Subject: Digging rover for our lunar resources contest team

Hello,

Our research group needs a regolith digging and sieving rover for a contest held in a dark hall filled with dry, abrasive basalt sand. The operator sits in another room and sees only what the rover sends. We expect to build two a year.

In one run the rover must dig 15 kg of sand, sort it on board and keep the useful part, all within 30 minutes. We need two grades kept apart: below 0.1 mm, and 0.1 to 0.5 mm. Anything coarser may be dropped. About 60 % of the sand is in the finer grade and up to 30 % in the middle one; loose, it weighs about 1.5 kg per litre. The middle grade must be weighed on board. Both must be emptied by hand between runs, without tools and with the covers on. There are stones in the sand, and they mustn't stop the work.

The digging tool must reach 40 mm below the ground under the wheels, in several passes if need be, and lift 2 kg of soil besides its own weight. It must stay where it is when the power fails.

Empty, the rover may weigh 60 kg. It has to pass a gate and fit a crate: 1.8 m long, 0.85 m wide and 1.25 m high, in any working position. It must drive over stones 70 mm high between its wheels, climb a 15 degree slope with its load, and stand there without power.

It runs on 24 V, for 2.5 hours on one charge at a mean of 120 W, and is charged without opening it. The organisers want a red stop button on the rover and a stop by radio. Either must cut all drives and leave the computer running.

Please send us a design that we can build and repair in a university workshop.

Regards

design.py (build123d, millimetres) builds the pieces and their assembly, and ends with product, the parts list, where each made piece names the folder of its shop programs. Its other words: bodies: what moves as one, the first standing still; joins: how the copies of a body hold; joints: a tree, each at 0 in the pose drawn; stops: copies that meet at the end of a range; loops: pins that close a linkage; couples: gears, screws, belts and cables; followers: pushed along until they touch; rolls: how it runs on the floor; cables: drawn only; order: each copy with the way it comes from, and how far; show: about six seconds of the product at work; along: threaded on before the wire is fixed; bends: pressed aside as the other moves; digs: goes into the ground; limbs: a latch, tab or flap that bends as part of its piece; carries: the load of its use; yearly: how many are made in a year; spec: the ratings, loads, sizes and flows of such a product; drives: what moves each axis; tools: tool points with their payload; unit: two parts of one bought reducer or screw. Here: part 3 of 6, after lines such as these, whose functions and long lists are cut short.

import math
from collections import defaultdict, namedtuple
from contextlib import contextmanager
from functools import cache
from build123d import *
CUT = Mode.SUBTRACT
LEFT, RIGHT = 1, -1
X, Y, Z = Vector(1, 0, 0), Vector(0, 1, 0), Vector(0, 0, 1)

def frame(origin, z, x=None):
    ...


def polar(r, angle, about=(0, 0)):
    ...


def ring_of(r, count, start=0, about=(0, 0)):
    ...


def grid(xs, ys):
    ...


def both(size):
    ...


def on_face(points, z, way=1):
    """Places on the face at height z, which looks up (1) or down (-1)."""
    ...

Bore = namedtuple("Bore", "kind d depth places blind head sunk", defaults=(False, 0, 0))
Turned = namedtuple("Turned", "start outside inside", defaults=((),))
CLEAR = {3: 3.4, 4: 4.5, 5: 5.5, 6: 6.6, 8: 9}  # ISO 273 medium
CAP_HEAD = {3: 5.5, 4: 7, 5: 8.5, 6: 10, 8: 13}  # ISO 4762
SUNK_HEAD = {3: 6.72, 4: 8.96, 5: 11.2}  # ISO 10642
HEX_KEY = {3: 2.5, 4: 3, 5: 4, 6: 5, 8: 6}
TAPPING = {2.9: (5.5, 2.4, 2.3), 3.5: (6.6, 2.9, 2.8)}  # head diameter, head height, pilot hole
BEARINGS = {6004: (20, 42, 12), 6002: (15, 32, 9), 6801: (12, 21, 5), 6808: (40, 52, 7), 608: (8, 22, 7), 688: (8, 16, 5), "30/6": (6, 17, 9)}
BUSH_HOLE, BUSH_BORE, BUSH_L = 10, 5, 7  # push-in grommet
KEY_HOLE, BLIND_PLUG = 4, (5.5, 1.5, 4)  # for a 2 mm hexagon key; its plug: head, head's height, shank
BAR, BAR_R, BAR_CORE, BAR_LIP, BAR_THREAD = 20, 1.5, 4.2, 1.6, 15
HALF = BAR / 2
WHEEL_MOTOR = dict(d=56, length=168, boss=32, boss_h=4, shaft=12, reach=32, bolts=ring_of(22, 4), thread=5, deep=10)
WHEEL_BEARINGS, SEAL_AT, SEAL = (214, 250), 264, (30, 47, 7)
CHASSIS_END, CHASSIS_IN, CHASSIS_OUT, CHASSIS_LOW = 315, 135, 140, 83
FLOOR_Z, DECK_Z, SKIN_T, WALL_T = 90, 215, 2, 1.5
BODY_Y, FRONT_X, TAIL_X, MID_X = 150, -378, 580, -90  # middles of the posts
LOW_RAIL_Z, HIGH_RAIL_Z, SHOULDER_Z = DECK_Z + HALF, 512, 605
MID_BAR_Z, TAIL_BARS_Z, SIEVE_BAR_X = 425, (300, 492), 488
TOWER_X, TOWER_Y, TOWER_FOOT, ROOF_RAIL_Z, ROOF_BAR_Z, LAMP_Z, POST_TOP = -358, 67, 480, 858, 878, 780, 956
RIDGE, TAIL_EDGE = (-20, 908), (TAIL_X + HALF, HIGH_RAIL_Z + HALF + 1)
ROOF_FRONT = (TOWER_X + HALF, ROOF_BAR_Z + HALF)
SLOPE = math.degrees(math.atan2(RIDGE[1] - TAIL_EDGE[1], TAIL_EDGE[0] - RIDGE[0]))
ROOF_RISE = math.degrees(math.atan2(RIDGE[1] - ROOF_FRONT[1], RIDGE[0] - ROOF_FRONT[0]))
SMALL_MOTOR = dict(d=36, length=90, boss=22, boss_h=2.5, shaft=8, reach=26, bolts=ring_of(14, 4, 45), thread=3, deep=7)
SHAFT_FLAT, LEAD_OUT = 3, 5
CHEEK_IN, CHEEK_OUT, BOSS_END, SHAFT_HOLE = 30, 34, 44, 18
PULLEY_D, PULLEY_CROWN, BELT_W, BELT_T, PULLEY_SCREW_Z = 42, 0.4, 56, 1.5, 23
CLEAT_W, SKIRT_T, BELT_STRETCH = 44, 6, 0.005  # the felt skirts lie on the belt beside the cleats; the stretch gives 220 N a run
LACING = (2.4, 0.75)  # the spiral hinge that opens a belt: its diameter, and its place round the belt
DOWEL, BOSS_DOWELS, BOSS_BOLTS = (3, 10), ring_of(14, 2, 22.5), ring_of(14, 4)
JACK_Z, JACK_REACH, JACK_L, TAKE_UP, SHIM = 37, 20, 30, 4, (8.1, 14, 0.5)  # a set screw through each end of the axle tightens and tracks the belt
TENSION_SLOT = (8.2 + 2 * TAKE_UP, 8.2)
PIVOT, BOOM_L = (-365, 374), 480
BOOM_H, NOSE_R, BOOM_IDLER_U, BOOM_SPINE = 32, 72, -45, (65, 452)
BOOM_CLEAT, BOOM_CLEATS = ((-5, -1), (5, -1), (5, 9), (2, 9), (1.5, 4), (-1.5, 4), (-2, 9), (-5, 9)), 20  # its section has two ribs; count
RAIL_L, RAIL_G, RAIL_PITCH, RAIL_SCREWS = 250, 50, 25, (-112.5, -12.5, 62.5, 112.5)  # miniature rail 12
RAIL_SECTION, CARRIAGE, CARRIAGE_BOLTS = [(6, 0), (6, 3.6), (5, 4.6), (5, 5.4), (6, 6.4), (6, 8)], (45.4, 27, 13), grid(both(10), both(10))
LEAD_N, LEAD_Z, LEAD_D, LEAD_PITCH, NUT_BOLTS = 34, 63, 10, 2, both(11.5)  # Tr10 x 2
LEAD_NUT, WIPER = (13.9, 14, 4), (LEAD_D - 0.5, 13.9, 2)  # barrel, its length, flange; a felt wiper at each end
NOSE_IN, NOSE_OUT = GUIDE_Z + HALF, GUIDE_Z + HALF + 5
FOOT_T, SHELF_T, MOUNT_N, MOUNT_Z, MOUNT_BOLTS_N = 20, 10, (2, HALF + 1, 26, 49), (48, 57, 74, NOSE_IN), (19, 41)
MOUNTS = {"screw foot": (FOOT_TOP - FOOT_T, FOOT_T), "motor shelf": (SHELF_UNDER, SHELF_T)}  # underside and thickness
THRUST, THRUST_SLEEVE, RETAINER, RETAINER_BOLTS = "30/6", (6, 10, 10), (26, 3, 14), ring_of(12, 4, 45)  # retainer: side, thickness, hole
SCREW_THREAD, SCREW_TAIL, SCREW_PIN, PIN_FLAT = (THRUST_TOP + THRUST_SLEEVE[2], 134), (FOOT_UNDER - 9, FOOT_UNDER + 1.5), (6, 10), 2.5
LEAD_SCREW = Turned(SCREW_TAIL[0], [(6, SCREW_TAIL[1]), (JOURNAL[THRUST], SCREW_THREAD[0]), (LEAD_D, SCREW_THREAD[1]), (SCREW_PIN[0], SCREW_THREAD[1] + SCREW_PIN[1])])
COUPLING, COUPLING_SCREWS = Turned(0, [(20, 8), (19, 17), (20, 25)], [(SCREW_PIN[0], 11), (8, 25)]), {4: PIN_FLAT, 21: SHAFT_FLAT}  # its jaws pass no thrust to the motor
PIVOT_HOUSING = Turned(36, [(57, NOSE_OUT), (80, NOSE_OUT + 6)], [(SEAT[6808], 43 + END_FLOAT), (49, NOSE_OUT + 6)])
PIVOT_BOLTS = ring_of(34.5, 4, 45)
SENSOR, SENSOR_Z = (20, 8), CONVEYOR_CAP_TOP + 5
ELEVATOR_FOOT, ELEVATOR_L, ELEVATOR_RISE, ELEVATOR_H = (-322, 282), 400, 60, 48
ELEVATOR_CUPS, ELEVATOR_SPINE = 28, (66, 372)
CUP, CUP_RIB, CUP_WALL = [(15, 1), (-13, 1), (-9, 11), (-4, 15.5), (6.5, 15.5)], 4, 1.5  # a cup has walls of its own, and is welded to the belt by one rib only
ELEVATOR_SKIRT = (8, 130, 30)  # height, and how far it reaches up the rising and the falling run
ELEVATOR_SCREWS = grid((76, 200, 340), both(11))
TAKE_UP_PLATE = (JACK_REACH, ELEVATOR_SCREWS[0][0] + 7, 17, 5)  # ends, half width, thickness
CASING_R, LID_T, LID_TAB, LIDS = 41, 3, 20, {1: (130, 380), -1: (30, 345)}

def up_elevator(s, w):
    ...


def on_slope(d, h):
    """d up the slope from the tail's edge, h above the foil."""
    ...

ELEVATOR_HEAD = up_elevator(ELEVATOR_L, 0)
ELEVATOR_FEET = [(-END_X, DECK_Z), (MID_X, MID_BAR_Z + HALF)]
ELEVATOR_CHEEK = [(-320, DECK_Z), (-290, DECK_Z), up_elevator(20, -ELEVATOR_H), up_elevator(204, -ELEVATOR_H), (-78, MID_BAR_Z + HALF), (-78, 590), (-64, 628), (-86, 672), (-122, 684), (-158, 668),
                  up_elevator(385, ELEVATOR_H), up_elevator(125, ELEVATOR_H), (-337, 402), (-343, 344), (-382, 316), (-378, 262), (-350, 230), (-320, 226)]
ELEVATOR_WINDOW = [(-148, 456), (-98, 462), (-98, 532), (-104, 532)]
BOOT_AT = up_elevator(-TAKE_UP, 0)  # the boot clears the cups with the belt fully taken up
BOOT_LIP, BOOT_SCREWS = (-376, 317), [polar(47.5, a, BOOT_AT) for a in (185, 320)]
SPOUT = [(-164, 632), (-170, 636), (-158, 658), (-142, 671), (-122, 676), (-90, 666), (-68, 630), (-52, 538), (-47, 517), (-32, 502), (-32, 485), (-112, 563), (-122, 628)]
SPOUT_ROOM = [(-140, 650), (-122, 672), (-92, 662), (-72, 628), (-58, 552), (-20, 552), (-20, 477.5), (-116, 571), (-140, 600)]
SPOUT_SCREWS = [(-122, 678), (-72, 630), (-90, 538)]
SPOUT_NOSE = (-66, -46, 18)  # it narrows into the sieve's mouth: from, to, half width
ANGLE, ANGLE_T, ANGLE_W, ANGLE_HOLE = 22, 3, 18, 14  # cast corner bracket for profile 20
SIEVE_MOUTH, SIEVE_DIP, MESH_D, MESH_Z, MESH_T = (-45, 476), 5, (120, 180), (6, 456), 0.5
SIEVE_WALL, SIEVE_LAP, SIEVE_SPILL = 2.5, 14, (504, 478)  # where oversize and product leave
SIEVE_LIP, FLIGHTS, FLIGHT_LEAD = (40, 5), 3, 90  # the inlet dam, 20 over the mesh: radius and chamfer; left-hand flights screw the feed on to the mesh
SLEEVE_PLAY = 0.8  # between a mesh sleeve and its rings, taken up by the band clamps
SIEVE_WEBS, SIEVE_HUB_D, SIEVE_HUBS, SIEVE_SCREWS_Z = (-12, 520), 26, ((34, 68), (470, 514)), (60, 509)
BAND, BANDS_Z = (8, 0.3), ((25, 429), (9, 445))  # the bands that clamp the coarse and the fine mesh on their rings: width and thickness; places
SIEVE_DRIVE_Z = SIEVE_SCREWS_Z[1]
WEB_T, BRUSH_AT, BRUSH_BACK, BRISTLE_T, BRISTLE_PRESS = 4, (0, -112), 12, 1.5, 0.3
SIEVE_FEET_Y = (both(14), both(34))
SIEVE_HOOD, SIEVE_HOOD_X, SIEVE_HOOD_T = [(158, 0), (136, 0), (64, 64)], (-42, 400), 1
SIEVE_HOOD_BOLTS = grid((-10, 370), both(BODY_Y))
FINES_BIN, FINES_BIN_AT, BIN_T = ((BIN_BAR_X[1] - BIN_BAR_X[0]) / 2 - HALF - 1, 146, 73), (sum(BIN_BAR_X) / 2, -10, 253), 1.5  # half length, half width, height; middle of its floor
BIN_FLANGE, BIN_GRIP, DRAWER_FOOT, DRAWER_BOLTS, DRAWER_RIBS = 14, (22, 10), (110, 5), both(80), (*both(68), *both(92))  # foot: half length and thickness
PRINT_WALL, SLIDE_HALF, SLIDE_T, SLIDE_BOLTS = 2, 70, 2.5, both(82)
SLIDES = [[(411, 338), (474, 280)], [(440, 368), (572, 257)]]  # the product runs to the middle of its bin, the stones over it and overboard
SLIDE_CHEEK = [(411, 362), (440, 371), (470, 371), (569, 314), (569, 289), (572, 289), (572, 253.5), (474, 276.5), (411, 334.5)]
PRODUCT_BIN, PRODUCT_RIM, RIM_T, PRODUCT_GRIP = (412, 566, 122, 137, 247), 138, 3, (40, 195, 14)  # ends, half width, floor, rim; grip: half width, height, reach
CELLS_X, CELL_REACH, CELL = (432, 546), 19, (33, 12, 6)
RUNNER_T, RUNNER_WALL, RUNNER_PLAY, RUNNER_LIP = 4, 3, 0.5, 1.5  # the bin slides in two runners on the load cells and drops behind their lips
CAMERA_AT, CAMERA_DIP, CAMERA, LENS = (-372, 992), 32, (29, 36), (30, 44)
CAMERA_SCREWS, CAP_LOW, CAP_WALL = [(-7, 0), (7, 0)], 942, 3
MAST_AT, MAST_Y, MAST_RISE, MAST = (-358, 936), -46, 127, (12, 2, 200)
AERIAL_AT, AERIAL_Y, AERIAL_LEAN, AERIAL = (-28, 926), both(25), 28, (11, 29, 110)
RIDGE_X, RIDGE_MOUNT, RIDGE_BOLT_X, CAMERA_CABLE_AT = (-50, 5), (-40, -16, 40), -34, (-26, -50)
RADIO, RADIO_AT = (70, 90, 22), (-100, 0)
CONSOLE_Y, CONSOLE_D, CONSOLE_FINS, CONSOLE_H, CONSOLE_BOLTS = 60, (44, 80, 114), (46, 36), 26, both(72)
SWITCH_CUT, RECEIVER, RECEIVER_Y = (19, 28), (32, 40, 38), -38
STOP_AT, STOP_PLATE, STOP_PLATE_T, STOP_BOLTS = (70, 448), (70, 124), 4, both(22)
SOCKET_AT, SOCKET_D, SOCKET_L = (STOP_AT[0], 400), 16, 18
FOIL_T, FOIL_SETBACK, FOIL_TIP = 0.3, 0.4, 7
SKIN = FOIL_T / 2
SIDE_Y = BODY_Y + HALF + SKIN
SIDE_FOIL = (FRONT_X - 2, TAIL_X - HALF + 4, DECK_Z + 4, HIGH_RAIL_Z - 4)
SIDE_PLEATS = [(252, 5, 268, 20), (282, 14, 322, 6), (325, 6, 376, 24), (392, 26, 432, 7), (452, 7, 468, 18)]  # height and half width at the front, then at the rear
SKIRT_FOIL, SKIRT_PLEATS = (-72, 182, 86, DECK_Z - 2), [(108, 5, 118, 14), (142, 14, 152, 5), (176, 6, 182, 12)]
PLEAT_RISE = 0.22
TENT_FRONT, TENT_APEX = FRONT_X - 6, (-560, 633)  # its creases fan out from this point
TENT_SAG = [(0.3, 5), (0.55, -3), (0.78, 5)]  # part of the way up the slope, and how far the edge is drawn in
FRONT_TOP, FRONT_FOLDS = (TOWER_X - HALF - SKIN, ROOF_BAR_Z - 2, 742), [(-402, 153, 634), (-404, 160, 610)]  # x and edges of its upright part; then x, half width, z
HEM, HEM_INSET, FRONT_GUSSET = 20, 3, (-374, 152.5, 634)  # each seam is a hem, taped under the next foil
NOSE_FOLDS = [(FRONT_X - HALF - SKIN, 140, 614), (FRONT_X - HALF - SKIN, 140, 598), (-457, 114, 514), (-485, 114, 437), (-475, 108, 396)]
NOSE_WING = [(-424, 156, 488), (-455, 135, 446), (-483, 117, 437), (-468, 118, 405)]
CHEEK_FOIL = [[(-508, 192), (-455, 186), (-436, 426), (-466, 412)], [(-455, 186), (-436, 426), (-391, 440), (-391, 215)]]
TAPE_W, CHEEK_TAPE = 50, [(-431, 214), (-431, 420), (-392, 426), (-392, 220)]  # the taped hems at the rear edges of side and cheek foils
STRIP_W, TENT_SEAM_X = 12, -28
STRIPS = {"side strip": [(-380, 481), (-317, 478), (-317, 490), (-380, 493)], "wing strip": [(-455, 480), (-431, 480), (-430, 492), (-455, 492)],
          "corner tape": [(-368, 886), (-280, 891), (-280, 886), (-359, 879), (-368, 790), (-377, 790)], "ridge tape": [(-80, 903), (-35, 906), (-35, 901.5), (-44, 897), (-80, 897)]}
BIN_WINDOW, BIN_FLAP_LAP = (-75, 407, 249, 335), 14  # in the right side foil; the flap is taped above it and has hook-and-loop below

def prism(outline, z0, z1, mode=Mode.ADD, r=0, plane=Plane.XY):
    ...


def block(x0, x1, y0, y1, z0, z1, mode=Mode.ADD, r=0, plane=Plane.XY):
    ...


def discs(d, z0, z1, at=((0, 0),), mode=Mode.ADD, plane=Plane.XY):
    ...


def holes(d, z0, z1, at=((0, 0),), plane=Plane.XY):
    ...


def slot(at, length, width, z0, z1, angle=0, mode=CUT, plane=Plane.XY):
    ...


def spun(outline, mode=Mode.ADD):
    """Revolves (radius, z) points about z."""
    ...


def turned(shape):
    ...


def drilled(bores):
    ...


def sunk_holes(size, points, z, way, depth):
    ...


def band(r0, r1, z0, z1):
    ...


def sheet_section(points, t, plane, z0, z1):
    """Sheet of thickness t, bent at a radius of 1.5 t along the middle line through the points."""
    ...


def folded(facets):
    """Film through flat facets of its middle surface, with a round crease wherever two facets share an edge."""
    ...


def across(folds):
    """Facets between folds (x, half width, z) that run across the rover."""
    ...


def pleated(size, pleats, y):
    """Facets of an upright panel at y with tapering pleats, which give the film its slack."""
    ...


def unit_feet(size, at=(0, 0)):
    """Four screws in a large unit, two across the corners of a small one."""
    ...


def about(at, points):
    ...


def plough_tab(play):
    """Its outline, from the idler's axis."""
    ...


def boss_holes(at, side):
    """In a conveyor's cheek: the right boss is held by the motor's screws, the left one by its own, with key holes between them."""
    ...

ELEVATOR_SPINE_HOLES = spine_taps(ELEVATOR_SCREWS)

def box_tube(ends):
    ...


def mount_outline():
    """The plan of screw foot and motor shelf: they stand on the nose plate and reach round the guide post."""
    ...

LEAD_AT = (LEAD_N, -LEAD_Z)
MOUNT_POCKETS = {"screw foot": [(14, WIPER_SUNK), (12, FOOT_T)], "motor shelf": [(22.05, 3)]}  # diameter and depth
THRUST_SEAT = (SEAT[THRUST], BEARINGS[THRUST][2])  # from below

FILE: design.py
def mount_holes(name):
    thick = MOUNTS[name][1]
    motor = [Bore("drill", 9, thick, on_face([LEAD_AT], thick)), Bore("drill", CLEAR[3], thick, on_face(about(LEAD_AT, SMALL_MOTOR["bolts"]), thick))]
    retainer = [Bore("tap", 3, 7, on_face(about(LEAD_AT, RETAINER_BOLTS), 0, -1), True)]
    return [Bore("tap", 5, 13, [frame((n, -NOSE_IN, thick / 2), -Y) for n in MOUNT_BOLTS_N], True)] + (motor if name == "motor shelf" else retainer)


@cache
def make_lead_mount(name):
    outline, thick = mount_outline(), MOUNTS[name][1]
    with BuildPart() as mount:
        extrude(outline, amount=thick)
        for d, depth in MOUNT_POCKETS[name]:
            holes(d, thick - depth, thick, [LEAD_AT])
        if name == "screw foot":
            holes(THRUST_SEAT[0], 0, THRUST_SEAT[1], [LEAD_AT])
        drilled(mount_holes(name))
    return mount.part


@cache
def make_bearing_retainer():
    side, t, hole = RETAINER
    with BuildPart() as retainer:
        block(*both(side / 2), *both(side / 2), -t, 0, r=4)
        holes(hole, -t, 0)
        holes(CLEAR[3], -t, 0, RETAINER_BOLTS)
    return retainer.part


@cache
def make_sensor_holder():
    seat = PIVOT_HOUSING.outside[-1][1]
    with BuildPart() as holder:
        discs(80, seat, seat + 4)
        discs(48.6, seat - 5, seat)
        discs(SENSOR[0] + 6, SENSOR_Z + 2, seat)
        holes(SENSOR[0] + 0.2, SENSOR_Z, SENSOR_Z + SENSOR[1])
        holes(12, SENSOR_Z, seat + 4)
        holes(CLEAR[4], seat, seat + 4, PIVOT_BOLTS)
    return holder.part


@cache
def make_wiper():
    with BuildPart() as wiper:
        discs(WIPER[1], 0, WIPER[2])
        holes(WIPER[0], 0, WIPER[2])
    return wiper.part


# ======== Elevator

def lid_tabs(way):
    s0, s1 = LIDS[way]
    return (s0 + 30, s1 - 30)


def elevator_cheek_holes(side):
    return boss_holes(ELEVATOR_HEAD, side)


@cache
def make_elevator_cheek(side):
    z = sorted((CHEEK_IN * side, CHEEK_OUT * side))
    with BuildPart() as cheek:
        prism(ELEVATOR_CHEEK, *z)
        holes(2 * BOOM_H + 6, *z, [PIVOT])
        prism(ELEVATOR_WINDOW, *z, CUT, 2.5)
        holes(SHAFT_HOLE, *z, [ELEVATOR_HEAD])
        holes(CLEAR[4], *z, [up_elevator(*p) for p in ELEVATOR_SCREWS])
        holes(4, *z, BOOT_SCREWS + SPOUT_SCREWS)
        holes(CLEAR[5], *z, [(x, foot + ANGLE_HOLE) for x, foot in ELEVATOR_FEET])
        slot(ELEVATOR_FOOT, *TENSION_SLOT, *z, ELEVATOR_RISE)
        prism([up_elevator(*p) for p in plough_tab(0.15)], *z, CUT)
        for way in LIDS:
            for s in lid_tabs(way):
                prism([up_elevator(s + a * (LID_TAB / 2 + 0.1), way * (CASING_R + LID_T / 2) + b * (LID_T / 2 + 0.1)) for a, b in ((-1, -1), (1, -1), (1, 1), (-1, 1))], *z, CUT)
        drilled(elevator_cheek_holes(side))
    return cheek.part


@cache
def make_elevator_spine():
    with BuildPart() as spine:
        box_tube(ELEVATOR_SPINE)
        drilled(ELEVATOR_SPINE_HOLES)
    return spine.part


@cache
def make_elevator_lid(way):
    with BuildPart() as lid:
        block(*LIDS[way], *both(CHEEK_IN - 0.1), 0, LID_T)
        for s in lid_tabs(way):
            block(s - LID_TAB / 2, s + LID_TAB / 2, *both(CHEEK_OUT - 0.5), 0, LID_T)
    return lid.part


@cache
def make_take_up_plate():
    s0, s1, half, thick = TAKE_UP_PLATE
    with BuildPart() as plate:
        prism([(s0, -6), (s1 - 14, -half), (s1, -half), (s1, half), (s1 - 14, half), (s0, 6)], 0, thick, r=2)
        holes(CLEAR[4], 0, thick, ELEVATOR_SCREWS[:2])
    return plate.part


@cache
def make_elevator_skirt():
    """Lies on the belt's edge round the foot pulley and up past the loading point."""
    r, (height, rising, falling) = PULLEY_D / 2 + BELT_T, ELEVATOR_SKIRT
    with BuildPart() as skirt:
        slot((rising / 2, 0), rising + 2 * (r + height), 2 * (r + height), 0, SKIRT_T, mode=Mode.ADD)
        slot((rising / 2, 0), rising + 2 * r, 2 * r, 0, SKIRT_T)
        block(rising, 2 * rising, *both(CASING_R), 0, SKIRT_T, CUT)
        block(falling, 2 * rising, -CASING_R, 0, 0, SKIRT_T, CUT)
    return skirt.part


def belt_room(r):
    slot(up_elevator((ELEVATOR_L - TAKE_UP) / 2, 0), ELEVATOR_L + TAKE_UP + 2 * r, 2 * r, *both(CHEEK_OUT), ELEVATOR_RISE)


@cache
def make_hopper_boot():
    z, outer = both(CHEEK_IN), CASING_R + LID_T
    with BuildPart() as boot:
        slot(BOOT_AT, 2 * outer + 0.01, 2 * outer, *z, mode=Mode.ADD)
        prism([BOOT_AT, up_elevator(-TAKE_UP, -outer), up_elevator(LIDS[-1][0] - 0.5, -outer), up_elevator(LIDS[-1][0] - 0.5, 0)], *z)
        prism([BOOT_AT, polar(50, 170, BOOT_AT), polar(70, 120, BOOT_AT), polar(70, 60, BOOT_AT)], *z, CUT)
        prism([polar(outer, 185, BOOT_AT), polar(CASING_R - 1, 170, BOOT_AT), BOOT_LIP, (BOOT_LIP[0] - 3, BOOT_LIP[1] - 2)], *z)
        discs(10, *z, BOOT_SCREWS)
        belt_room(CASING_R)
        holes(TAPPING[3.5][2], *z, BOOT_SCREWS)
    return boot.part


ROOF_WAY = Z.cross(Vector(SPOUT[5]) - Vector(SPOUT[4])).normalized()
SPOUT_KEY = frame(Vector(*ELEVATOR_HEAD, -PULLEY_SCREW_Z) + ROOF_WAY * ROOF_WAY.dot(Vector(SPOUT[4]) - Vector(ELEVATOR_HEAD)), ROOF_WAY, Z)  # over the pulley's set screw


@cache
def make_spout():
    def narrowed(wall):
        x0, x1, half = SPOUT_NOSE
        flank = [(2 * SPOUT[1][0], CHEEK_IN - wall), (x0, CHEEK_IN - wall), (x1, half - wall), (0, half - wall)]
        prism(flank + [(x, -w) for x, w in flank[::-1]], -2 * ELEVATOR_HEAD[1], 0, Mode.INTERSECT, plane=Plane.XZ)
    z = both(CHEEK_IN)
    with BuildPart() as room:
        prism(SPOUT_ROOM, *z)
        narrowed(PRINT_WALL)
    with BuildPart() as spout:
        prism(SPOUT, *z)
        narrowed(0)
        discs(9, *z, SPOUT_SCREWS)
        add(room.part, mode=CUT)
        discs(8, *z, SPOUT_SCREWS)
        belt_room(CASING_R + 0.5)
        holes(TAPPING[3.5][2], *z, SPOUT_SCREWS)
        holes(KEY_HOLE, -10, 1, plane=Plane(SPOUT_KEY))
    return spout.part


# ======== Sieve and bins

def sieve_hub(z0, z1, spokes_z):
    discs(SIEVE_HUB_D, z0, z1)
    with BuildSketch(Plane.XY.offset(spokes_z[0])) as spokes:
        with PolarLocations(MESH_D[0] / 4 - 0.5, 3, 60):
            Rectangle(MESH_D[0] / 2 - 1, 4)
    extrude(spokes.sketch, amount=spokes_z[1] - spokes_z[0])
    holes(16.2, z0, z1)


def cross_hole(z, seat):
    holes(CLEAR[4], 0, MESH_D[0] / 3, [(0, z)], Plane.YZ)
    holes(8, seat, MESH_D[0] / 3, [(0, z)], Plane.YZ)


@cache
def make_feed_ring():
    (inner, outer), t, z, spokes = ((d - SLEEVE_PLAY) / 2 for d in MESH_D), SIEVE_WALL, MESH_Z[0], (SIEVE_HUBS[0][0], SIEVE_HUBS[0][0] + SIEVE_LAP)
    lip, deep = SIEVE_LIP
    with BuildPart() as flight:
        with BuildLine():
            Helix(FLIGHT_LEAD, spokes[1] - deep - t, lip, (0, 0, deep), lefthand=True)
        with BuildSketch(Plane.XZ):
            Polygon(*band(lip + 1, inner - t + 0.5, deep - 0.5, deep + t - 0.5), align=None)
        sweep(is_frenet=True)
    with BuildPart() as ring:
        spun([(lip, deep), (lip + deep, 0), (outer + t, 0), (outer + t, z), (outer, z), (outer, z + SIEVE_LAP - 1), (outer - 1, z + SIEVE_LAP), (outer - t, z + SIEVE_LAP), (outer - t, t), (inner + t, t), (inner + t, z),
              (inner, z), (inner, spokes[1] - 1), (inner - 1, spokes[1]), (inner - t, spokes[1]), (inner - t, z), (lip, z)])
        with PolarLocations(0, FLIGHTS, 30):
            add(flight.part)
        sieve_hub(*SIEVE_HUBS[0], spokes)
        cross_hole(SIEVE_SCREWS_Z[0], 12)
    return ring.part


@cache
def make_outlet_ring():
    """Its outer ring has no shoulder, so the fine mesh slides off over it."""
    t, z = SIEVE_WALL, MESH_Z[1]
    with BuildPart() as ring:
        for d, (_, clamped), end in zip(MESH_D, BANDS_Z, SIEVE_SPILL):
            r, start = (d - SLEEVE_PLAY) / 2, clamped - 3
            spun([(r - 1.5, start), (r - 0.5, start), (r, start + 1), (r, end - 1), (r - 1, end), (r - t, end), (r - t, clamped)])
        with BuildSketch(Plane.XY.offset(z + 2)):
            with PolarLocations(sum(MESH_D) / 4 - 1.5, 6):
                Rectangle((MESH_D[1] - MESH_D[0]) / 2 - 1, 4)
        extrude(amount=SIEVE_LAP)
        sieve_hub(*SIEVE_HUBS[1], (SIEVE_HUBS[1][0], SIEVE_HUBS[1][0] + SIEVE_LAP))
        cross_hole(SIEVE_DRIVE_Z, 12)
    return ring.part


SIEVE = frame((SIEVE_MOUTH[0], 0, SIEVE_MOUTH[1]), (math.cos(math.radians(SIEVE_DIP)), 0, -math.sin(math.radians(SIEVE_DIP))), (math.sin(math.radians(SIEVE_DIP)), 0, math.cos(math.radians(SIEVE_DIP))))
FOOT_PAD = 6


def sieve_web(z0, reach, half):
    """The web that carries a bearing boss and one end of the brush; it reaches up or down to its foot."""
    plane, z = Plane(SIEVE), (z0, z0 + WEB_T)
    prism([(0, -22), (reach, -half), (reach, half), (0, 22)], *z, plane=plane)
    prism([(-16, 0), (-9, BRUSH_AT[1] - 8), (9, BRUSH_AT[1] - 8), (16, 0)], *z, plane=plane)
    discs(46, *z, plane=plane)
    holes(SHAFT_HOLE, *z, plane=plane)
    holes(CLEAR[4], *z, [BRUSH_AT], plane)


def sieve_boss(end):
    """The place of the bearing boss at the front (0) or rear (1) end, as on a cheek."""
    return SIEVE * Pos(0, 0, SIEVE_WEBS[end]) * Rot(180 * (1 - end), 0, 0) * Pos(0, 0, -CHEEK_OUT)


def boss_screws(end):
    drilled([Bore("sink", CLEAR[3], WEB_T, [sieve_boss(end) * p for p in on_face(SMALL_MOTOR["bolts"], CHEEK_IN, -1)], head=SUNK_HEAD[3])])


@cache
def make_front_sieve_bracket():
    """Hangs under the mid bar, so the sieve comes out with the elevator in place."""
    z, web = MID_BAR_Z - HALF, SIEVE_MOUTH[0] - 15
    with BuildPart() as bracket:
        block(MID_X - HALF, web, -24, 24, z - FOOT_PAD, z)
        for y in (-24, 20):
            prism([(MID_X + HALF + 1, z - 1), (web, z - 1), (web + 2, z + 30)], y, y + 4, plane=Plane.XZ)
        sieve_web(SIEVE_WEBS[0], -66, 24)
        boss_screws(0)
        holes(CLEAR[5], z - FOOT_PAD, z, grid([MID_X], SIEVE_FEET_Y[0]))
    return bracket.part


@cache
def make_rear_sieve_bracket():
    z = HIGH_RAIL_Z - HALF
    with BuildPart() as bracket:
        block(SIEVE_BAR_X - 14, SIEVE_BAR_X + HALF, -44, 44, z - FOOT_PAD, z)
        for y in (-26, 22):
            prism([(SIEVE_BAR_X + HALF, z - 1), (SIEVE_BAR_X - 11, z - 1), (SIEVE_BAR_X - 15, z - 50)], y, y + 4, plane=Plane.XZ)
        sieve_web(SIEVE_WEBS[1] - WEB_T, 70, 44)
        boss_screws(1)
        holes(CLEAR[5], z - FOOT_PAD, z, grid([SIEVE_BAR_X], SIEVE_FEET_Y[1]))
    return bracket.part


@cache
def make_sieve_hood():
    half = [(y, z + SIEVE_HOOD_T / 2) for y, z in SIEVE_HOOD]
    with BuildPart() as hood:
        sheet_section(half + [(-y, z) for y, z in half[::-1]], SIEVE_HOOD_T, Plane.YZ, *SIEVE_HOOD_X)
        holes(CLEAR[5], 0, SIEVE_HOOD_T, SIEVE_HOOD_BOLTS)
    return hood.part

@cache
def make_fines_bin():
    """A folded tray, with a flange at each end and a grip turned out and down on the side it is drawn to."""
    (x, y, height), (out, down) = FINES_BIN, BIN_GRIP
    t, relief = BIN_T / 2, 2.5 * BIN_T  # the silicone that shuts the corners isn't drawn
    with BuildPart() as tray:
        sheet_section([(t - y, height), (t - y, t), (y - t, t), (y - t, height - t), (y + out - t, height - t), (y + out - t, height - down)], BIN_T, Plane.YZ, *both(x - relief))
        sheet_section([(-x - BIN_FLANGE, height - t), (t - x, height - t), (t - x, t), (x - t, t), (x - t, height - t), (x + BIN_FLANGE, height - t)], BIN_T, Plane.XZ, *both(y - relief))
    return tray.part


@cache
def make_drawer_runner():
    """It stands on a bin bar, with the drawer toward +y. The roof keeps the drawer from tipping into the mesh; shut, it drops behind the lips."""
    t, (foot, foot_t), half = RUNNER_WALL, DRAWER_FOOT, FINES_BIN[1] - 2.5 * BIN_T + RUNNER_PLAY
    track = FINES_BIN_AT[2] + FINES_BIN[2] - BIN_T - DECK_Z - BAR
    roof = track + BIN_T + RUNNER_LIP + RUNNER_PLAY
    with BuildPart() as runner:
        prism([(HALF, track), (HALF, track - RUNNER_T), (-HALF, track - RUNNER_T), (-HALF, roof + t), (3, roof + t), (3, roof), (t - HALF, roof), (t - HALF, track)], *both(half + t), plane=Plane.YZ)
        block(*both(foot), *both(HALF), 0, foot_t)
        prism([(-foot, 0), (foot, 0), (half + t, track - 1), (-half - t, track - 1)], -HALF, t - HALF, plane=Plane.XZ)
        for x in DRAWER_RIBS:
            block(x - t / 2, x + t / 2, *both(HALF), 0, track)
        for s in (-1, 1):
            prism([(s * half, track), (s * half, track + RUNNER_LIP), (s * (half + 1), track + RUNNER_LIP), (s * (half + t), track)], -HALF, HALF - t, plane=Plane.XZ)
        holes(CLEAR[5], 0, roof + t, grid(DRAWER_BOLTS, [0]))
    return runner.part


@cache
def make_product_bin():
    (x0, x1, y, floor, rim), (half, z, reach) = PRODUCT_BIN, PRODUCT_GRIP
    with BuildPart() as box:
        block(x0, x1, -y, y, floor, rim + RIM_T, r=3)
        block(x0, x1, *both(PRODUCT_RIM), rim, rim + RIM_T, r=3)
        prism([(x1, z + reach + 4), (x1 + reach, z + 4), (x1 + reach, z - 8), (x1 + reach - 3, z - 8), (x1 + reach - 3, z + 3), (x1, z + reach)], -half, half, plane=Plane.XZ)
        block(x0 + PRINT_WALL, x1 - PRINT_WALL, PRINT_WALL - y, y - PRINT_WALL, floor + PRINT_WALL, rim + RIM_T, CUT, 2)
    return box.part


RUNNER_X = sum(PRODUCT_BIN[:2]) / 2


@cache
def make_bin_runner():
    """From its middle, with y outward from the load cells' screws and z = 0 under the bin's rim."""
    half, t = (PRODUCT_BIN[1] - PRODUCT_BIN[0]) / 2 + RUNNER_PLAY, RUNNER_WALL
    inner, outer = (y - BODY_Y + CELL_REACH for y in (PRODUCT_BIN[2] + 2, PRODUCT_RIM + RUNNER_PLAY))
    roof = RIM_T + RUNNER_LIP + RUNNER_PLAY
    with BuildPart() as runner:
        prism([(inner, -RUNNER_T), (outer + t, -RUNNER_T), (outer + t, roof + t), (outer - 2.5, roof + t), (outer - 2.5, roof), (outer, roof), (outer, 0), (inner, 0)], *both(half + t), plane=Plane.YZ)
        for s in (-1, 1):
            prism([(s * half, 0), (s * half, RUNNER_LIP), (s * (half + 1), RUNNER_LIP), (s * (half + t), 0)], -outer, -inner, plane=Plane.XZ)
        drilled([sunk_holes(4, grid([x - RUNNER_X for x in CELLS_X], [0]), 0, 1, RUNNER_T)])
    return runner.part


@cache
def make_outlet_chute():
    seat, outer = TAIL_BARS_Z[0] + HALF, SLIDE_HALF + SLIDE_T
    with BuildPart() as chute:
        for top, end in SLIDES:
            prism([top, end, (end[0], end[1] - 3.5), (top[0], top[1] - 3.5)], *both(SLIDE_HALF), plane=Plane.XZ)
        for s in (-1, 1):
            prism(SLIDE_CHEEK, *sorted((s * SLIDE_HALF, s * outer)), plane=Plane.XZ)
            block(TAIL_X - 2 * BAR, TAIL_X + HALF - 1, *sorted((s * SLIDE_HALF, s * (SLIDE_BOLTS[1] + HALF))), seat, seat + 4)
        holes(CLEAR[5], seat, seat + 4, grid([TAIL_X], SLIDE_BOLTS))
    return chute.part


# ======== Roof gear and switches

CAMERA_FRAME = frame((CAMERA_AT[0], -TOWER_Y, CAMERA_AT[1]), (-math.sin(math.radians(CAMERA_DIP)), 0, math.cos(math.radians(CAMERA_DIP))), (-math.cos(math.radians(CAMERA_DIP)), 0, -math.sin(math.radians(CAMERA_DIP))))
MAST_FRAME = frame((MAST_AT[0], MAST_Y, MAST_AT[1]), (math.cos(math.radians(MAST_RISE)), 0, math.sin(math.radians(MAST_RISE))), Y)
CAP_BOLT_Z = (CAP_LOW + POST_TOP) / 2


@cache
def make_camera_mount():
    half, seat = HALF + CAP_WALL, -CAMERA[0] / 2
    with BuildPart() as mount:
        prism([(TOWER_X - half, CAP_LOW), (TOWER_X + half, CAP_LOW), (TOWER_X + half, 970), (TOWER_X + 2, 992), (TOWER_X - 22, 976), (TOWER_X - half, 960)], TOWER_Y - half, TOWER_Y + half, plane=Plane.XZ)
        discs(MAST[0] + 8, 4, 30, plane=Plane(MAST_FRAME))
        block(-40, 40, -30, 30, seat, 30, CUT, plane=Plane(CAMERA_FRAME))
        block(TOWER_X - HALF - 0.2, TOWER_X + HALF + 0.2, -TOWER_Y - HALF, -TOWER_Y + HALF + 0.3, CAP_LOW - 20, POST_TOP, CUT)
        holes(MAST[0] + 0.2, 0, 31, plane=Plane(MAST_FRAME))
        holes(CLEAR[3], seat - 5, seat, CAMERA_SCREWS, Plane(CAMERA_FRAME))
        holes(6.5, seat - 60, seat - 4, CAMERA_SCREWS, Plane(CAMERA_FRAME))
        holes(CLEAR[5], TOWER_Y, TOWER_Y + half, [(TOWER_X, CAP_BOLT_Z)], Plane.XZ)
    return mount.part


@cache
def make_mast():
    with BuildPart() as mast:
        discs(MAST[0], 0, MAST[2])
        holes(MAST[0] - 2 * MAST[1], 0, MAST[2])
    return mast.part


RIDGE_FOOT = ROOF_RAIL_Z + HALF
RADIO_SCREWS = about(RADIO_AT, [(x, -y) for x, y in unit_feet(RADIO)])


@cache
def make_ridge():
    (x0, x1), (m0, m1, half), y = RIDGE_X, RIDGE_MOUNT, TOWER_Y + HALF
    roof, slope = RIDGE[1] - (RIDGE[0] - x0) * math.tan(math.radians(ROOF_RISE)), RIDGE[1] - (x1 - RIDGE[0]) * math.tan(math.radians(SLOPE))
    with BuildPart() as ridge:
        prism([(x0, RIDGE_FOOT), (x1, RIDGE_FOOT), (x1, slope), RIDGE, (x0, roof)], -y + 1, y - 1, plane=Plane.XZ)
        block(m0, m1, -half, half, RIDGE_FOOT, AERIAL_AT[1], r=3)
        block(RADIO_AT[0] - RADIO[0] / 2, x0, *both(RADIO[1] / 2), RIDGE_FOOT, RIDGE_FOOT + 4)
        block(m0 + 3, m1 - 3, 3 - half, half - 3, RIDGE_FOOT, AERIAL_AT[1] - 3, CUT, 2)
        holes(6.4, RIDGE_FOOT, AERIAL_AT[1], grid([AERIAL_AT[0]], AERIAL_Y))
        holes(CLEAR[5], RIDGE_FOOT, RIDGE[1], grid([RIDGE_BOLT_X], both(TOWER_Y)))
        holes(11, RIDGE_FOOT + 8, RIDGE[1], grid([RIDGE_BOLT_X], both(TOWER_Y)))
        holes(CLEAR[4], RIDGE_FOOT, RIDGE_FOOT + 4, RADIO_SCREWS)
        holes(BUSH_HOLE, RIDGE_FOOT, RIDGE[1] + 1, [CAMERA_CABLE_AT])
    return ridge.part


SLOPE_FRAME = frame((TAIL_EDGE[0], 0, TAIL_EDGE[1]), (math.sin(math.radians(SLOPE)), 0, math.cos(math.radians(SLOPE))), (-math.cos(math.radians(SLOPE)), 0, math.sin(math.radians(SLOPE))))  # x is d, y is to the left
SWITCH_AT, RECEIVER_AT = (sum(CONSOLE_D[1:]) / 2, 0), (sum(CONSOLE_D[:2]) / 2, -RECEIVER_Y)
RECEIVER_SCREWS = about(RECEIVER_AT, [(0, -13), (0, 13)])


@cache
def make_console():
    (d0, d1, d2), z, plane, y = CONSOLE_D, HIGH_RAIL_Z + HALF, Plane(SLOPE_FRAME), CONSOLE_Y
    with BuildPart() as console:
        block(d0 - 6, d2 + 6, -y - 6, y + 6, -4, 0, plane=plane)  # the foil is taped to this rim
        block(d0, d1, -y, y, 0, 2, plane=plane)
        block(d1, d2, -y, y, 0, CONSOLE_H, plane=plane)
        block(d1, d1 + 4, -y, y, 0, CONSOLE_FINS[0], plane=plane)
        block(d2 - 4, d2, -y, y, 0, CONSOLE_FINS[1], plane=plane)
        for side in (-y - 6, y + 2):
            prism([(SIEVE_BAR_X - HALF, z), (SIEVE_BAR_X + HALF, z), on_slope(d0, -2), on_slope(d2, -2)], side, side + 4, plane=Plane.XZ)
        for s in (-1, 1):
            block(SIEVE_BAR_X - HALF, SIEVE_BAR_X + HALF, *sorted((s * (y + 2), s * (y + 20))), z, z + 4)
        block(d1 + 4, d2 - 4, 4 - y, y - 4, -4, CONSOLE_H - 2, CUT, plane=plane)
        block(SWITCH_AT[0] - SWITCH_CUT[0] / 2, SWITCH_AT[0] + SWITCH_CUT[0] / 2, *both(SWITCH_CUT[1] / 2), 0, CONSOLE_H, CUT, plane=plane)
        holes(CLEAR[3], -4, 2, RECEIVER_SCREWS, plane)
        holes(9, -4, 2, [RECEIVER_AT], plane)
        holes(CLEAR[5], z, z + 4, grid([SIEVE_BAR_X], CONSOLE_BOLTS))
    return console.part


@cache
def make_stop_plate():
    top = TAIL_BARS_Z[1] - STOP_AT[1]
    with BuildPart() as plate:
        block(*both(STOP_PLATE[0] / 2), top + HALF - STOP_PLATE[1], top + HALF, -STOP_PLATE_T, 0, r=3)
        holes(22.3, -STOP_PLATE_T, 0)
        holes(SOCKET_D + 0.3, -STOP_PLATE_T, 0, [(0, SOCKET_AT[1] - STOP_AT[1])])
        holes(CLEAR[5], -STOP_PLATE_T, 0, grid(STOP_BOLTS, [top]))
    return plate.part


# ======== Foil covers

def side_pleats(side):
    return [pleat for pleat in SIDE_PLEATS if side == LEFT or pleat[0] > BIN_WINDOW[3]]


@cache
def make_side_foil(side):
    with BuildPart() as foil:
        folded(pleated(SIDE_FOIL, side_pleats(side), -side * SIDE_Y))
        if side == RIGHT:
            block(*BIN_WINDOW[:2], 0, 2 * SIDE_Y, *BIN_WINDOW[2:], CUT)
    return foil.part


@cache
def make_bin_flap():
    with BuildPart() as flap:
        block(*[edge + BIN_FLAP_LAP * s for edge, s in zip(BIN_WINDOW, (-1, 1, -1, 2))], 0, FOIL_T, r=5)
    return flap.part


@cache
def make_side_tape(side):
    front, rear, low, high = SIDE_FOIL
    part = TAPE_W / (rear - front)
    pleats = [(z1 + (z0 - z1) * part, w1 + (w0 - w1) * part, z1, w1) for z0, w0, z1, w1 in side_pleats(side)]
    with BuildPart() as tape:
        folded(pleated((rear - TAPE_W, rear, low, high), pleats, -side * (SIDE_Y + FOIL_T * math.hypot(1, PLEAT_RISE))))
    return tape.part


@cache
def make_skirt_foil(side):
    with BuildPart() as foil:
        folded(pleated(SKIRT_FOIL, SKIRT_PLEATS, -side * (CHASSIS_OUT + SKIN)))
    return foil.part


def slope_edge():
    """The seam between tent and slope, from the tail up to the ridge: (d, half width)."""
    length, top = math.dist(RIDGE, TAIL_EDGE), TOWER_Y + HALF + 1
    return [(length * part, SIDE_Y + (top - SIDE_Y) * part - sag) for part, sag in [(0.005, 0), *TENT_SAG, (1, 0)]]


def at_x(a, b, x):
    """The point at x on the line through a and b."""
    return tuple(Vector(a) + (Vector(b) - Vector(a)) * (x - a[0]) / (b[0] - a[0]))


def tent_creases(side):
    """From the lower edge up to the one that ends at the ridge."""
    y, low = -side * SIDE_Y, HIGH_RAIL_Z + 3
    seam = [(x, -side * w, z) for d, w in slope_edge() for x, z in [on_slope(d, -SKIN)]]
    seam[0] = (seam[0][0], y, seam[0][2])
    return [((TENT_FRONT, y, low), (seam[0][0], y, low)), *[(at_x((TENT_APEX[0], y, TENT_APEX[1]), p, TENT_FRONT), p) for p in seam]]


def tent_top(side):
    x, z, _ = at_x(ROOF_FRONT, RIDGE, TOWER_X - HALF)
    return [*tent_creases(side)[-1], (x, -side * (TOWER_Y + HALF + 1), z - SKIN)]


def laid_on(facet, outline, layer=1):
    """Side-view points, laid on the outside (1) or the inside (-1) of a facet."""
    a, b, c = (Vector(p) for p in facet[:3])
    n = (b - a).cross(c - a).normalized()
    return [(x, a.Y - (n.X * (x - a.X) + n.Z * (z - a.Z)) / n.Y + layer * math.copysign(FOIL_T / n.Y, a.Y), z) for x, z in outline]


@cache
def make_tent_foil(side):
    def hem(a, b, front, rear):
        """Along the edge from a forward to b, between two values of x."""
        ends = [at_x(a, b, x) for x in (min(a[0], rear) - HEM_INSET, max(b[0], front) + HEM_INSET)]
        hems.append(ends + [(x, y + side * HEM, z) for x, y, z in ends[::-1]])
        return ends
    (low, *creases), (start, ridge, corner), hems = tent_creases(side), tent_top(side), []
    facets = [[*low, *creases[0][::-1]], *[[*a, *hem(a[1], b[1], RIDGE_X[1], TAIL_X), *b[::-1]] for a, b in zip(creases, creases[1:])],
              [start, ridge, *hem(ridge, corner, ROOF_FRONT[0], RIDGE_X[0]), corner]]
    with BuildPart() as foil:
        folded(facets + hems)
    return foil.part


@cache
def make_tent_seam(side):
    out = Y * side * -1.07 * FOIL_T
    lines = [[tuple(Vector(at_x(*crease, TENT_SEAM_X + dx)) + out) for dx in both(STRIP_W / 2)] for crease in tent_creases(side)]
    with BuildPart() as tape:
        folded([[*a, *b[::-1]] for a, b in zip(lines, lines[1:])])
    return tape.part


@cache
def make_strip(name, side):
    """A piece of tape on one flat facet."""
    wing = [(x, -side * y, z) for x, y, z in (NOSE_FOLDS[2], *NOSE_WING[:2])]
    facet = {"side strip": pleated(SIDE_FOIL, [], -side * SIDE_Y)[0], "wing strip": wing}.get(name) or tent_top(side)
    with BuildPart() as tape:
        folded([laid_on(facet, STRIPS[name])])
    return tape.part


@cache
def make_roof_foil():
    y, (m0, m1, half) = TOWER_Y + HALF + 1, RIDGE_MOUNT
    knee = (ROOF_FRONT[0] - SKIN * math.tan(math.radians(ROOF_RISE / 2)), y, ROOF_FRONT[1] + SKIN)
    end = polar(math.dist(ROOF_FRONT, RIDGE) - 0.5, ROOF_RISE, knee[::2])
    with BuildPart() as foil:
        folded(across([(TOWER_X - 6, y, knee[2]), knee, (end[0], y, end[1])]))
        block(TOWER_X - HALF, TOWER_X + HALF + 3, -2 * y, 1 + HALF - TOWER_Y, 0, 2 * RIDGE[1], CUT)  # the camera's post
        block(m0 - 1, m1, -half - 15, half + 1, 0, 2 * RIDGE[1], CUT)  # aerials and cable
    return foil.part


@cache
def make_slope_foil():
    seam, (d0, _, d2) = slope_edge(), CONSOLE_D
    with BuildPart() as foil:
        prism([(d, w + 0.5) for d, w in seam] + [(d, -w - 0.5) for d, w in seam[::-1]], 0, FOIL_T)
        block(d0 - 1, d2 + 1, *both(CONSOLE_Y + 1), 0, FOIL_T, CUT)
        block(seam[-1][0] - 7, seam[-1][0], *both(RIDGE_MOUNT[2] + 1), 0, FOIL_T, CUT)
    return foil.part


@cache
def make_tail_foil():
    with BuildPart() as foil:
        block(*both(BODY_Y - 5.5), PRODUCT_BIN[4] + 8, TAIL_EDGE[1] - 1, 0, FOIL_T)  # the product bin passes under it
        block(*both(SLIDE_HALF + SLIDE_T), 0, TAIL_BARS_Z[0] - HALF, 0, FOIL_T, CUT)  # the stones leave here
        holes(46, 0, FOIL_T, [STOP_AT])
        holes(2 * SOCKET_D, 0, FOIL_T, [SOCKET_AT])
    return foil.part


@cache
def make_front_foil():
    x, high, low = FRONT_TOP
    inside = lambda side, points: laid_on(tent_top(side), points, -1)
    folds = inside(RIGHT, [(x, high), (x, low)]) + FRONT_FOLDS
    (upright, slant, skirt), hems = across(folds), []
    for side, place in ((LEFT, 4), (RIGHT, 2)):
        hem = inside(side, [(x, high - HEM_INSET), (x, low + HEM_INSET), (x + HEM, low + HEM_INSET), (x + HEM, high - HEM_INSET)])
        gusset = [(px, -side * py, pz) for px, py, pz in (at_x(*folds[1:3], x - 1), at_x(*folds[1:3], folds[2][0] + 1), FRONT_GUSSET)]
        upright[place:place], slant[place:place] = hem[:2][::-side], gusset[:2][::-side]
        hems += [hem, gusset]
    with BuildPart() as foil:
        folded([upright, slant, skirt, *hems])
        block(TOWER_X - BAR, TOWER_X, -27, 27, LAMP_Z - 24, LAMP_Z + 12, CUT)  # the lamp's foot and cable
    return foil.part


@cache
def make_front_tape():
    high, (x, y, z) = FRONT_FOLDS
    top = Vector(x, y, z) + (Vector(high) - Vector(x, y, z)).normalized() * STRIP_W
    with BuildPart() as tape:
        folded(across([(top.X - FOIL_T, top.Y, top.Z), (x - FOIL_T, y, z)]))
    return tape.part


@cache
def make_nose_foil():
    flip = lambda p, s: (p[0], s * p[1], p[2])
    top, knee, (rear, low, front, tip) = *NOSE_FOLDS[1:3], NOSE_WING
    wings = [[flip(p, s) for p in facet] for s in (-1, 1) for facet in ((top, knee, rear), (knee, rear, low), (knee, low, front), (front, low, tip))]
    with BuildPart() as foil:
        folded(across(NOSE_FOLDS) + wings)
    return foil.part


def on_cheek_flare(side, outline):
    """Side-view points, laid on the part of the cheek foil that flares out to the front post."""
    y, (low, high, _, corner) = NOSE_OUT + SKIN, CHEEK_FOIL[1]
    crease = lambda z: low[0] + (high[0] - low[0]) * (z - low[1]) / (high[1] - low[1])
    flare = (BODY_Y + 8 - y) / (corner[0] - crease(corner[1]))
    return [(x, -side * (y + flare * (x - crease(z))), z) for x, z in outline]


@cache
def make_cheek_foil(side):
    fore, aft = CHEEK_FOIL
    with BuildPart() as foil:
        folded([[(x, -side * (NOSE_OUT + SKIN), z) for x, z in fore], on_cheek_flare(side, aft)])
    return foil.part


@cache
def make_cheek_tape(side):
    a, b, c, _ = corners = [Vector(p) for p in on_cheek_flare(side, CHEEK_TAPE)]
    out = (c - b).cross(b - a).normalized() * side
    with BuildPart() as tape:
        folded([[p + out * FOIL_T for p in corners]])
    return tape.part


# ======== Bought parts

def key_socket(size, top):
    prism(ring_of(size / math.sqrt(3), 6), top - 0.55 * size - 0.3, top, CUT)


@cache
def make_screw(kind, d, length):
    r, tip = d / 2, 0.12 * d
    shank = [(0, -length), (r - tip, -length), (r, tip - length)]
    with BuildPart() as screw:
        if kind == "Cap":
            head = CAP_HEAD[d] / 2
            spun(shank + [(r, 0), (head, 0), (head, 0.9 * d), (head - 0.08 * d, d), (0, d)])
            key_socket(HEX_KEY[d], d)
        elif kind == "Button":
            spun(shank + [(r, 0), (0.95 * d, 0), (0.95 * d, 0.08 * d), (0.86 * d, 0.22 * d), (0.38 * d, 0.55 * d), (0, 0.55 * d)])
            key_socket(0.6 * d, 0.55 * d)
        elif kind == "Sunk":
            spun(shank + [(r, r - SUNK_HEAD[d] / 2), (SUNK_HEAD[d] / 2, 0), (0, 0)])
            key_socket(0.6 * d, 0)
        elif kind == "Set":
            spun(shank + [(r, 0), (0, 0)])
            key_socket(0.5 * d, 0)
        else:
            head, height, _ = TAPPING[d]
            spun([(0, -length), (0.1 * d, -length), (r, 0.8 * d - length), (r, 0), (head / 2, 0), (head / 2, 0.58 * height), (head / 3, height), (0, height)])
            key_socket(0.6 * d, height)
    return screw.part


@cache
def make_nut(d, across_flats, height):
    with BuildPart() as nut:
        prism(ring_of(across_flats / math.sqrt(3), 6), 0, height)
        holes(d, 0, height)
    return nut.part


@cache
def make_sleeve(bore, outside, z0, z1):
    """Washers, ring nuts, inserts, standoffs, the magnet and its sensor."""
    with BuildPart() as sleeve:
        discs(outside, z0, z1)
        if bore:
            holes(bore, z0, z1)
    return sleeve.part


@cache
def make_hammer_nut(d):
    with BuildPart() as nut:
        with BuildSketch() as plan:
            Rectangle(5.8, 10)
            fillet([v for v in plan.vertices() if v.X * v.Y > 0], 2.6)
        extrude(amount=-3.1)
        prism([(-5, 0), (-5, -1.7), (-3.6, -3.1), (3.6, -3.1), (5, -1.7), (5, 0)], -3, 3, Mode.INTERSECT, plane=Plane.YZ)
        discs(5.8, 0, 1.3)
        holes(d, -3.1, 1.3)
    return nut.part


@cache
def make_bearing_ring(number, outer):
    bore, d, w = BEARINGS[number]
    race, c = bore / 2 + 0.16 * (d - bore), 0.3
    with BuildPart() as ring:
        if outer:
            lip = d / 2 - 0.14 * (d - bore)
            spun([(race + 0.2, c), (lip, c), (lip, 0), (d / 2 - c, 0), (d / 2, c), (d / 2, w - c), (d / 2 - c, w), (lip, w), (lip, w - c), (race + 0.2, w - c)])
        else:
            spun([(bore / 2 + c, 0), (race, 0), (race, w), (bore / 2 + c, w), (bore / 2, w - c), (bore / 2, c)])
    return ring.part


@cache
def make_shaft_seal():
    r, outer, w = SEAL[0] / 2, SEAL[1] / 2, SEAL[2]
    with BuildPart() as seal:
        spun([(r + 1.5, w), (outer - 0.5, w), (outer, w - 0.7), (outer, 0.7), (outer - 0.5, 0), (outer - 2, 0), (outer - 2.2, w - 2), (r + 2.2, w - 2), (r + 2.2, 0.5), (r + 1.4, 0.5), (r, 2), (r, 2.4), (r + 1.4, w - 2)])
    return seal.part


@cache
def make_key(width, length):
    with BuildPart() as key:
        slot((0, 0), length, width, 0, width, 90, Mode.ADD, Plane.YZ)
    return key.part


@cache
def make_dowel():
    r, length = DOWEL[0] / 2, DOWEL[1]
    with BuildPart() as dowel:
        spun([(0, 0), (r - 0.3, 0), (r, 0.3), (r, length - 0.3), (r - 0.3, length), (0, length)])
    return dowel.part


@cache
def make_motor(large):
    m = WHEEL_MOTOR if large else SMALL_MOTOR
    r, end = m["d"] / 2, -m["length"]
    gear, can = round(0.4 * end), end + 10
    with BuildPart() as motor:
        spun([(0, m["boss_h"]), (m["boss"] / 2, m["boss_h"]), (m["boss"] / 2, 0), (r - 0.4, 0), (r, -0.4), (r, gear), (r - 1.5, gear), (r - 1.5, can), (r - 3, can), (r - 3, end), (0, end)])
        holes(m["thread"], -m["deep"], 0, m["bolts"])
        holes(m["shaft"] + 0.2, -m["deep"], m["boss_h"])
        discs(8, 0.4 - r, 4 - r, [(0, end + LEAD_OUT)], plane=Plane.XZ)  # its flying lead leaves sideways here, and ends in a keyed plug
    return motor.part


@cache
def make_motor_shaft(large, key=None):
    """With its parallel key, or else with a flat."""
    m = WHEEL_MOTOR if large else SMALL_MOTOR
    with BuildPart() as shaft:
        turned(Turned(-m["deep"], [(m["shaft"], m["reach"])]))
        if key:
            width, length, sunk, _ = key
            root = m["shaft"] / 2 - sunk
            slot((0, m["reach"] - (3 if large else 6.5) - length / 2), length, width, root, root + width, 90, Mode.ADD, Plane.YZ)
        else:
            block(SHAFT_FLAT, m["shaft"], -4, 4, 8, m["reach"], CUT)
    return shaft.part


def belt_length(length):
    """As it is bought, before it is tightened."""
    return round((2 * length + math.pi * PULLEY_D) * (1 - BELT_STRETCH))


@cache
def make_cleat():
    with BuildPart() as cleat:
        prism(BOOM_CLEAT, *both(CLEAT_W / 2))
    return cleat.part


@cache
def make_cup():
    with BuildPart() as cup:
        prism(CUP, *both(CLEAT_W / 2))
        offset(amount=-CUP_WALL, openings=cup.faces().sort_by(Axis.X)[-1], kind=Kind.INTERSECTION)
        block(*both(CUP_RIB / 2), -1, CUP[0][1], *both(CLEAT_W / 2))
    return cup.part


@cache
def make_belt(length, make_carrier, count):
    """A belt with cleats or cups round pulleys at x = 0 and x = length; its upper run moves toward +x."""
    r, carrier, (hinge_d, part) = PULLEY_D / 2 + BELT_T, make_carrier(), LACING
    path = Wire([Edge.make_line((0, r), (length, r)), Edge.make_three_point_arc((length, r), (length + r, 0), (length, -r)), Edge.make_line((length, -r), (0, -r)), Edge.make_three_point_arc((0, -r), (-r, 0), (0, r))])
    with BuildPart() as belt:
        slot((length / 2, 0), length + 2 * r, 2 * r, *both(BELT_W / 2), mode=Mode.ADD)
        with Locations(*[Location(path @ (k / count), (0, 0, math.degrees(math.atan2((path % (k / count)).Y, (path % (k / count)).X)))) for k in range(count)]):
            add(carrier)
        discs(hinge_d, *both(BELT_W / 2), [path @ (part + 0.5 / count)])
        slot((length / 2, 0), length + PULLEY_D, PULLEY_D, *both(BELT_W / 2))
    return belt.part


def rail_bar(length, play, mode):
    half = [(w + play, h + play * (h > 7) - play * (h == 0)) for w, h in RAIL_SECTION]
    prism(half + [(-w, h) for w, h in half[::-1]], *both(length / 2), mode, plane=Plane.YZ)


@cache
def make_guide_rail():
    stations = [((k - 4.5) * RAIL_PITCH, 0) for k in range(RAIL_L // RAIL_PITCH)]
    with BuildPart() as rail:
        rail_bar(RAIL_L, 0, Mode.ADD)
        holes(3.5, 0, 8, stations)
        holes(6, 3.5, 8, stations)
    return rail.part


@cache
def make_guide_carriage():
    length, width, height = CARRIAGE
    with BuildPart() as carriage:
        block(*both(length / 2 - 6.5), *both(width / 2), 3, height)
        block(*both(length / 2), *both(width / 2 - 0.4), 3, height - 0.5)
        discs(3.5, *both(length / 2 + 1.2), grid(both(width / 2 - 3.5), [height / 2 + 1]), plane=Plane.YZ)  # screw heads of the end caps
        discs(3, *both(length / 2 + 1.2), [(0, height - 2.5)], plane=Plane.YZ)  # oil plugs
        rail_bar(length, 0.15, CUT)
        holes(3, height - 3.5, height, CARRIAGE_BOLTS)
    return carriage.part


@cache
def make_lead_screw():
    with BuildPart() as screw:
        turned(LEAD_SCREW)
        block(PIN_FLAT, 5, -4, 4, SCREW_THREAD[1] + 1, SCREW_THREAD[1] + SCREW_PIN[1], CUT)
    return screw.part


@cache
def make_coupling():
    with BuildPart() as coupling:
        turned(COUPLING)
        holes(4, 0, COUPLING.outside[0][0], grid([0], COUPLING_SCREWS), Plane.YZ)
    return coupling.part


@cache
def make_lock_nut():
    with BuildPart() as nut:
        add(make_nut(6, 10, 5.2))
        discs(9.5, 5.2, 7)
        holes(6, 0, 7)
    return nut.part


@cache
def make_lead_nut():
    with BuildPart() as nut:
        block(-15, 15, -8, 8, -LEAD_NUT[2], 0, r=3)
        discs(LEAD_NUT[0], 0, LEAD_NUT[1])
        holes(LEAD_D + 0.1, -LEAD_NUT[2], LEAD_NUT[1])
        holes(3, -LEAD_NUT[2], 0, grid(NUT_BOLTS, [0]))
    return nut.part


@cache
def make_angle():
    with BuildPart() as angle:
        prism([(0, 0), (ANGLE, 0), (ANGLE, ANGLE_T), (ANGLE_T, ANGLE), (0, ANGLE)], *both(ANGLE_W / 2), plane=Plane.XZ)
        block(ANGLE_T, ANGLE, *both(ANGLE_W / 2 - 2.5), ANGLE_T, ANGLE, CUT)
        holes(CLEAR[5], 0, ANGLE_T, [(ANGLE_HOLE, 0)])
        holes(CLEAR[5], 0, ANGLE_T, [(0, ANGLE_HOLE)], Plane.YZ)
    return angle.part


@cache
def make_brush():
    z0, z1 = SIEVE_WEBS[0] + WEB_T, SIEVE_WEBS[1] - WEB_T
    y, bristles = BRUSH_AT[1], make_bristles()
    with BuildPart() as brush:
        block(*both(BRUSH_BACK / 2), y - BRUSH_BACK / 2, y + BRUSH_BACK / 2, z0, z1)
        add(bristles, mode=CUT)
        for z in (z0, z1 - 12):
            holes(4, z, z + 12, [BRUSH_AT])
    return brush.part


@cache
def make_bristles():
    with BuildPart() as bristles:
        block(*both(BRISTLE_T / 2), BRUSH_AT[1], BRISTLE_PRESS - MESH_D[1] / 2 - MESH_T, MESH_Z[0] + SIEVE_LAP, MESH_Z[1] - SIEVE_LAP)
    return bristles.part


CELL_TOP = PRODUCT_BIN[4] - RUNNER_T - DECK_Z - BAR


@cache
def make_load_cell():
    length, width, height = CELL
    with BuildPart() as cell:
        block(-8, 8, *both(width / 2), 0, 1.5)
        block(-8, length - 8, *both(width / 2), 1.5, 1.5 + height)
        discs(10, height, CELL_TOP, [(CELL_REACH, 0)])
        holes(3.5, *both(width / 2), [(11, 1.5 + height / 2)], Plane.XZ)
        holes(CLEAR[5], 0, CELL_TOP)
        holes(4, 0, CELL_TOP, [(CELL_REACH, 0)])
    return cell.part


@cache
def make_unit(size, fins=False):
    """A cased electronic unit with tapped feet and a row of keyed sockets on top."""
    length, width, height = size
    with BuildPart() as unit:
        block(*both(length / 2), *both(width / 2), 0, height, r=3)
        holes(4, 0, 8, unit_feet(size))
        block(-length / 2 + 5, length / 2 - 5, -5, 5, height - 4, height, CUT)
        if fins:
            for y in range(14, int(width / 2) - 4, 8):
                for s in (-1, 1):
                    block(*both(length / 2), *sorted((s * y, s * (y + 4))), height - 8, height, CUT)
    return unit.part
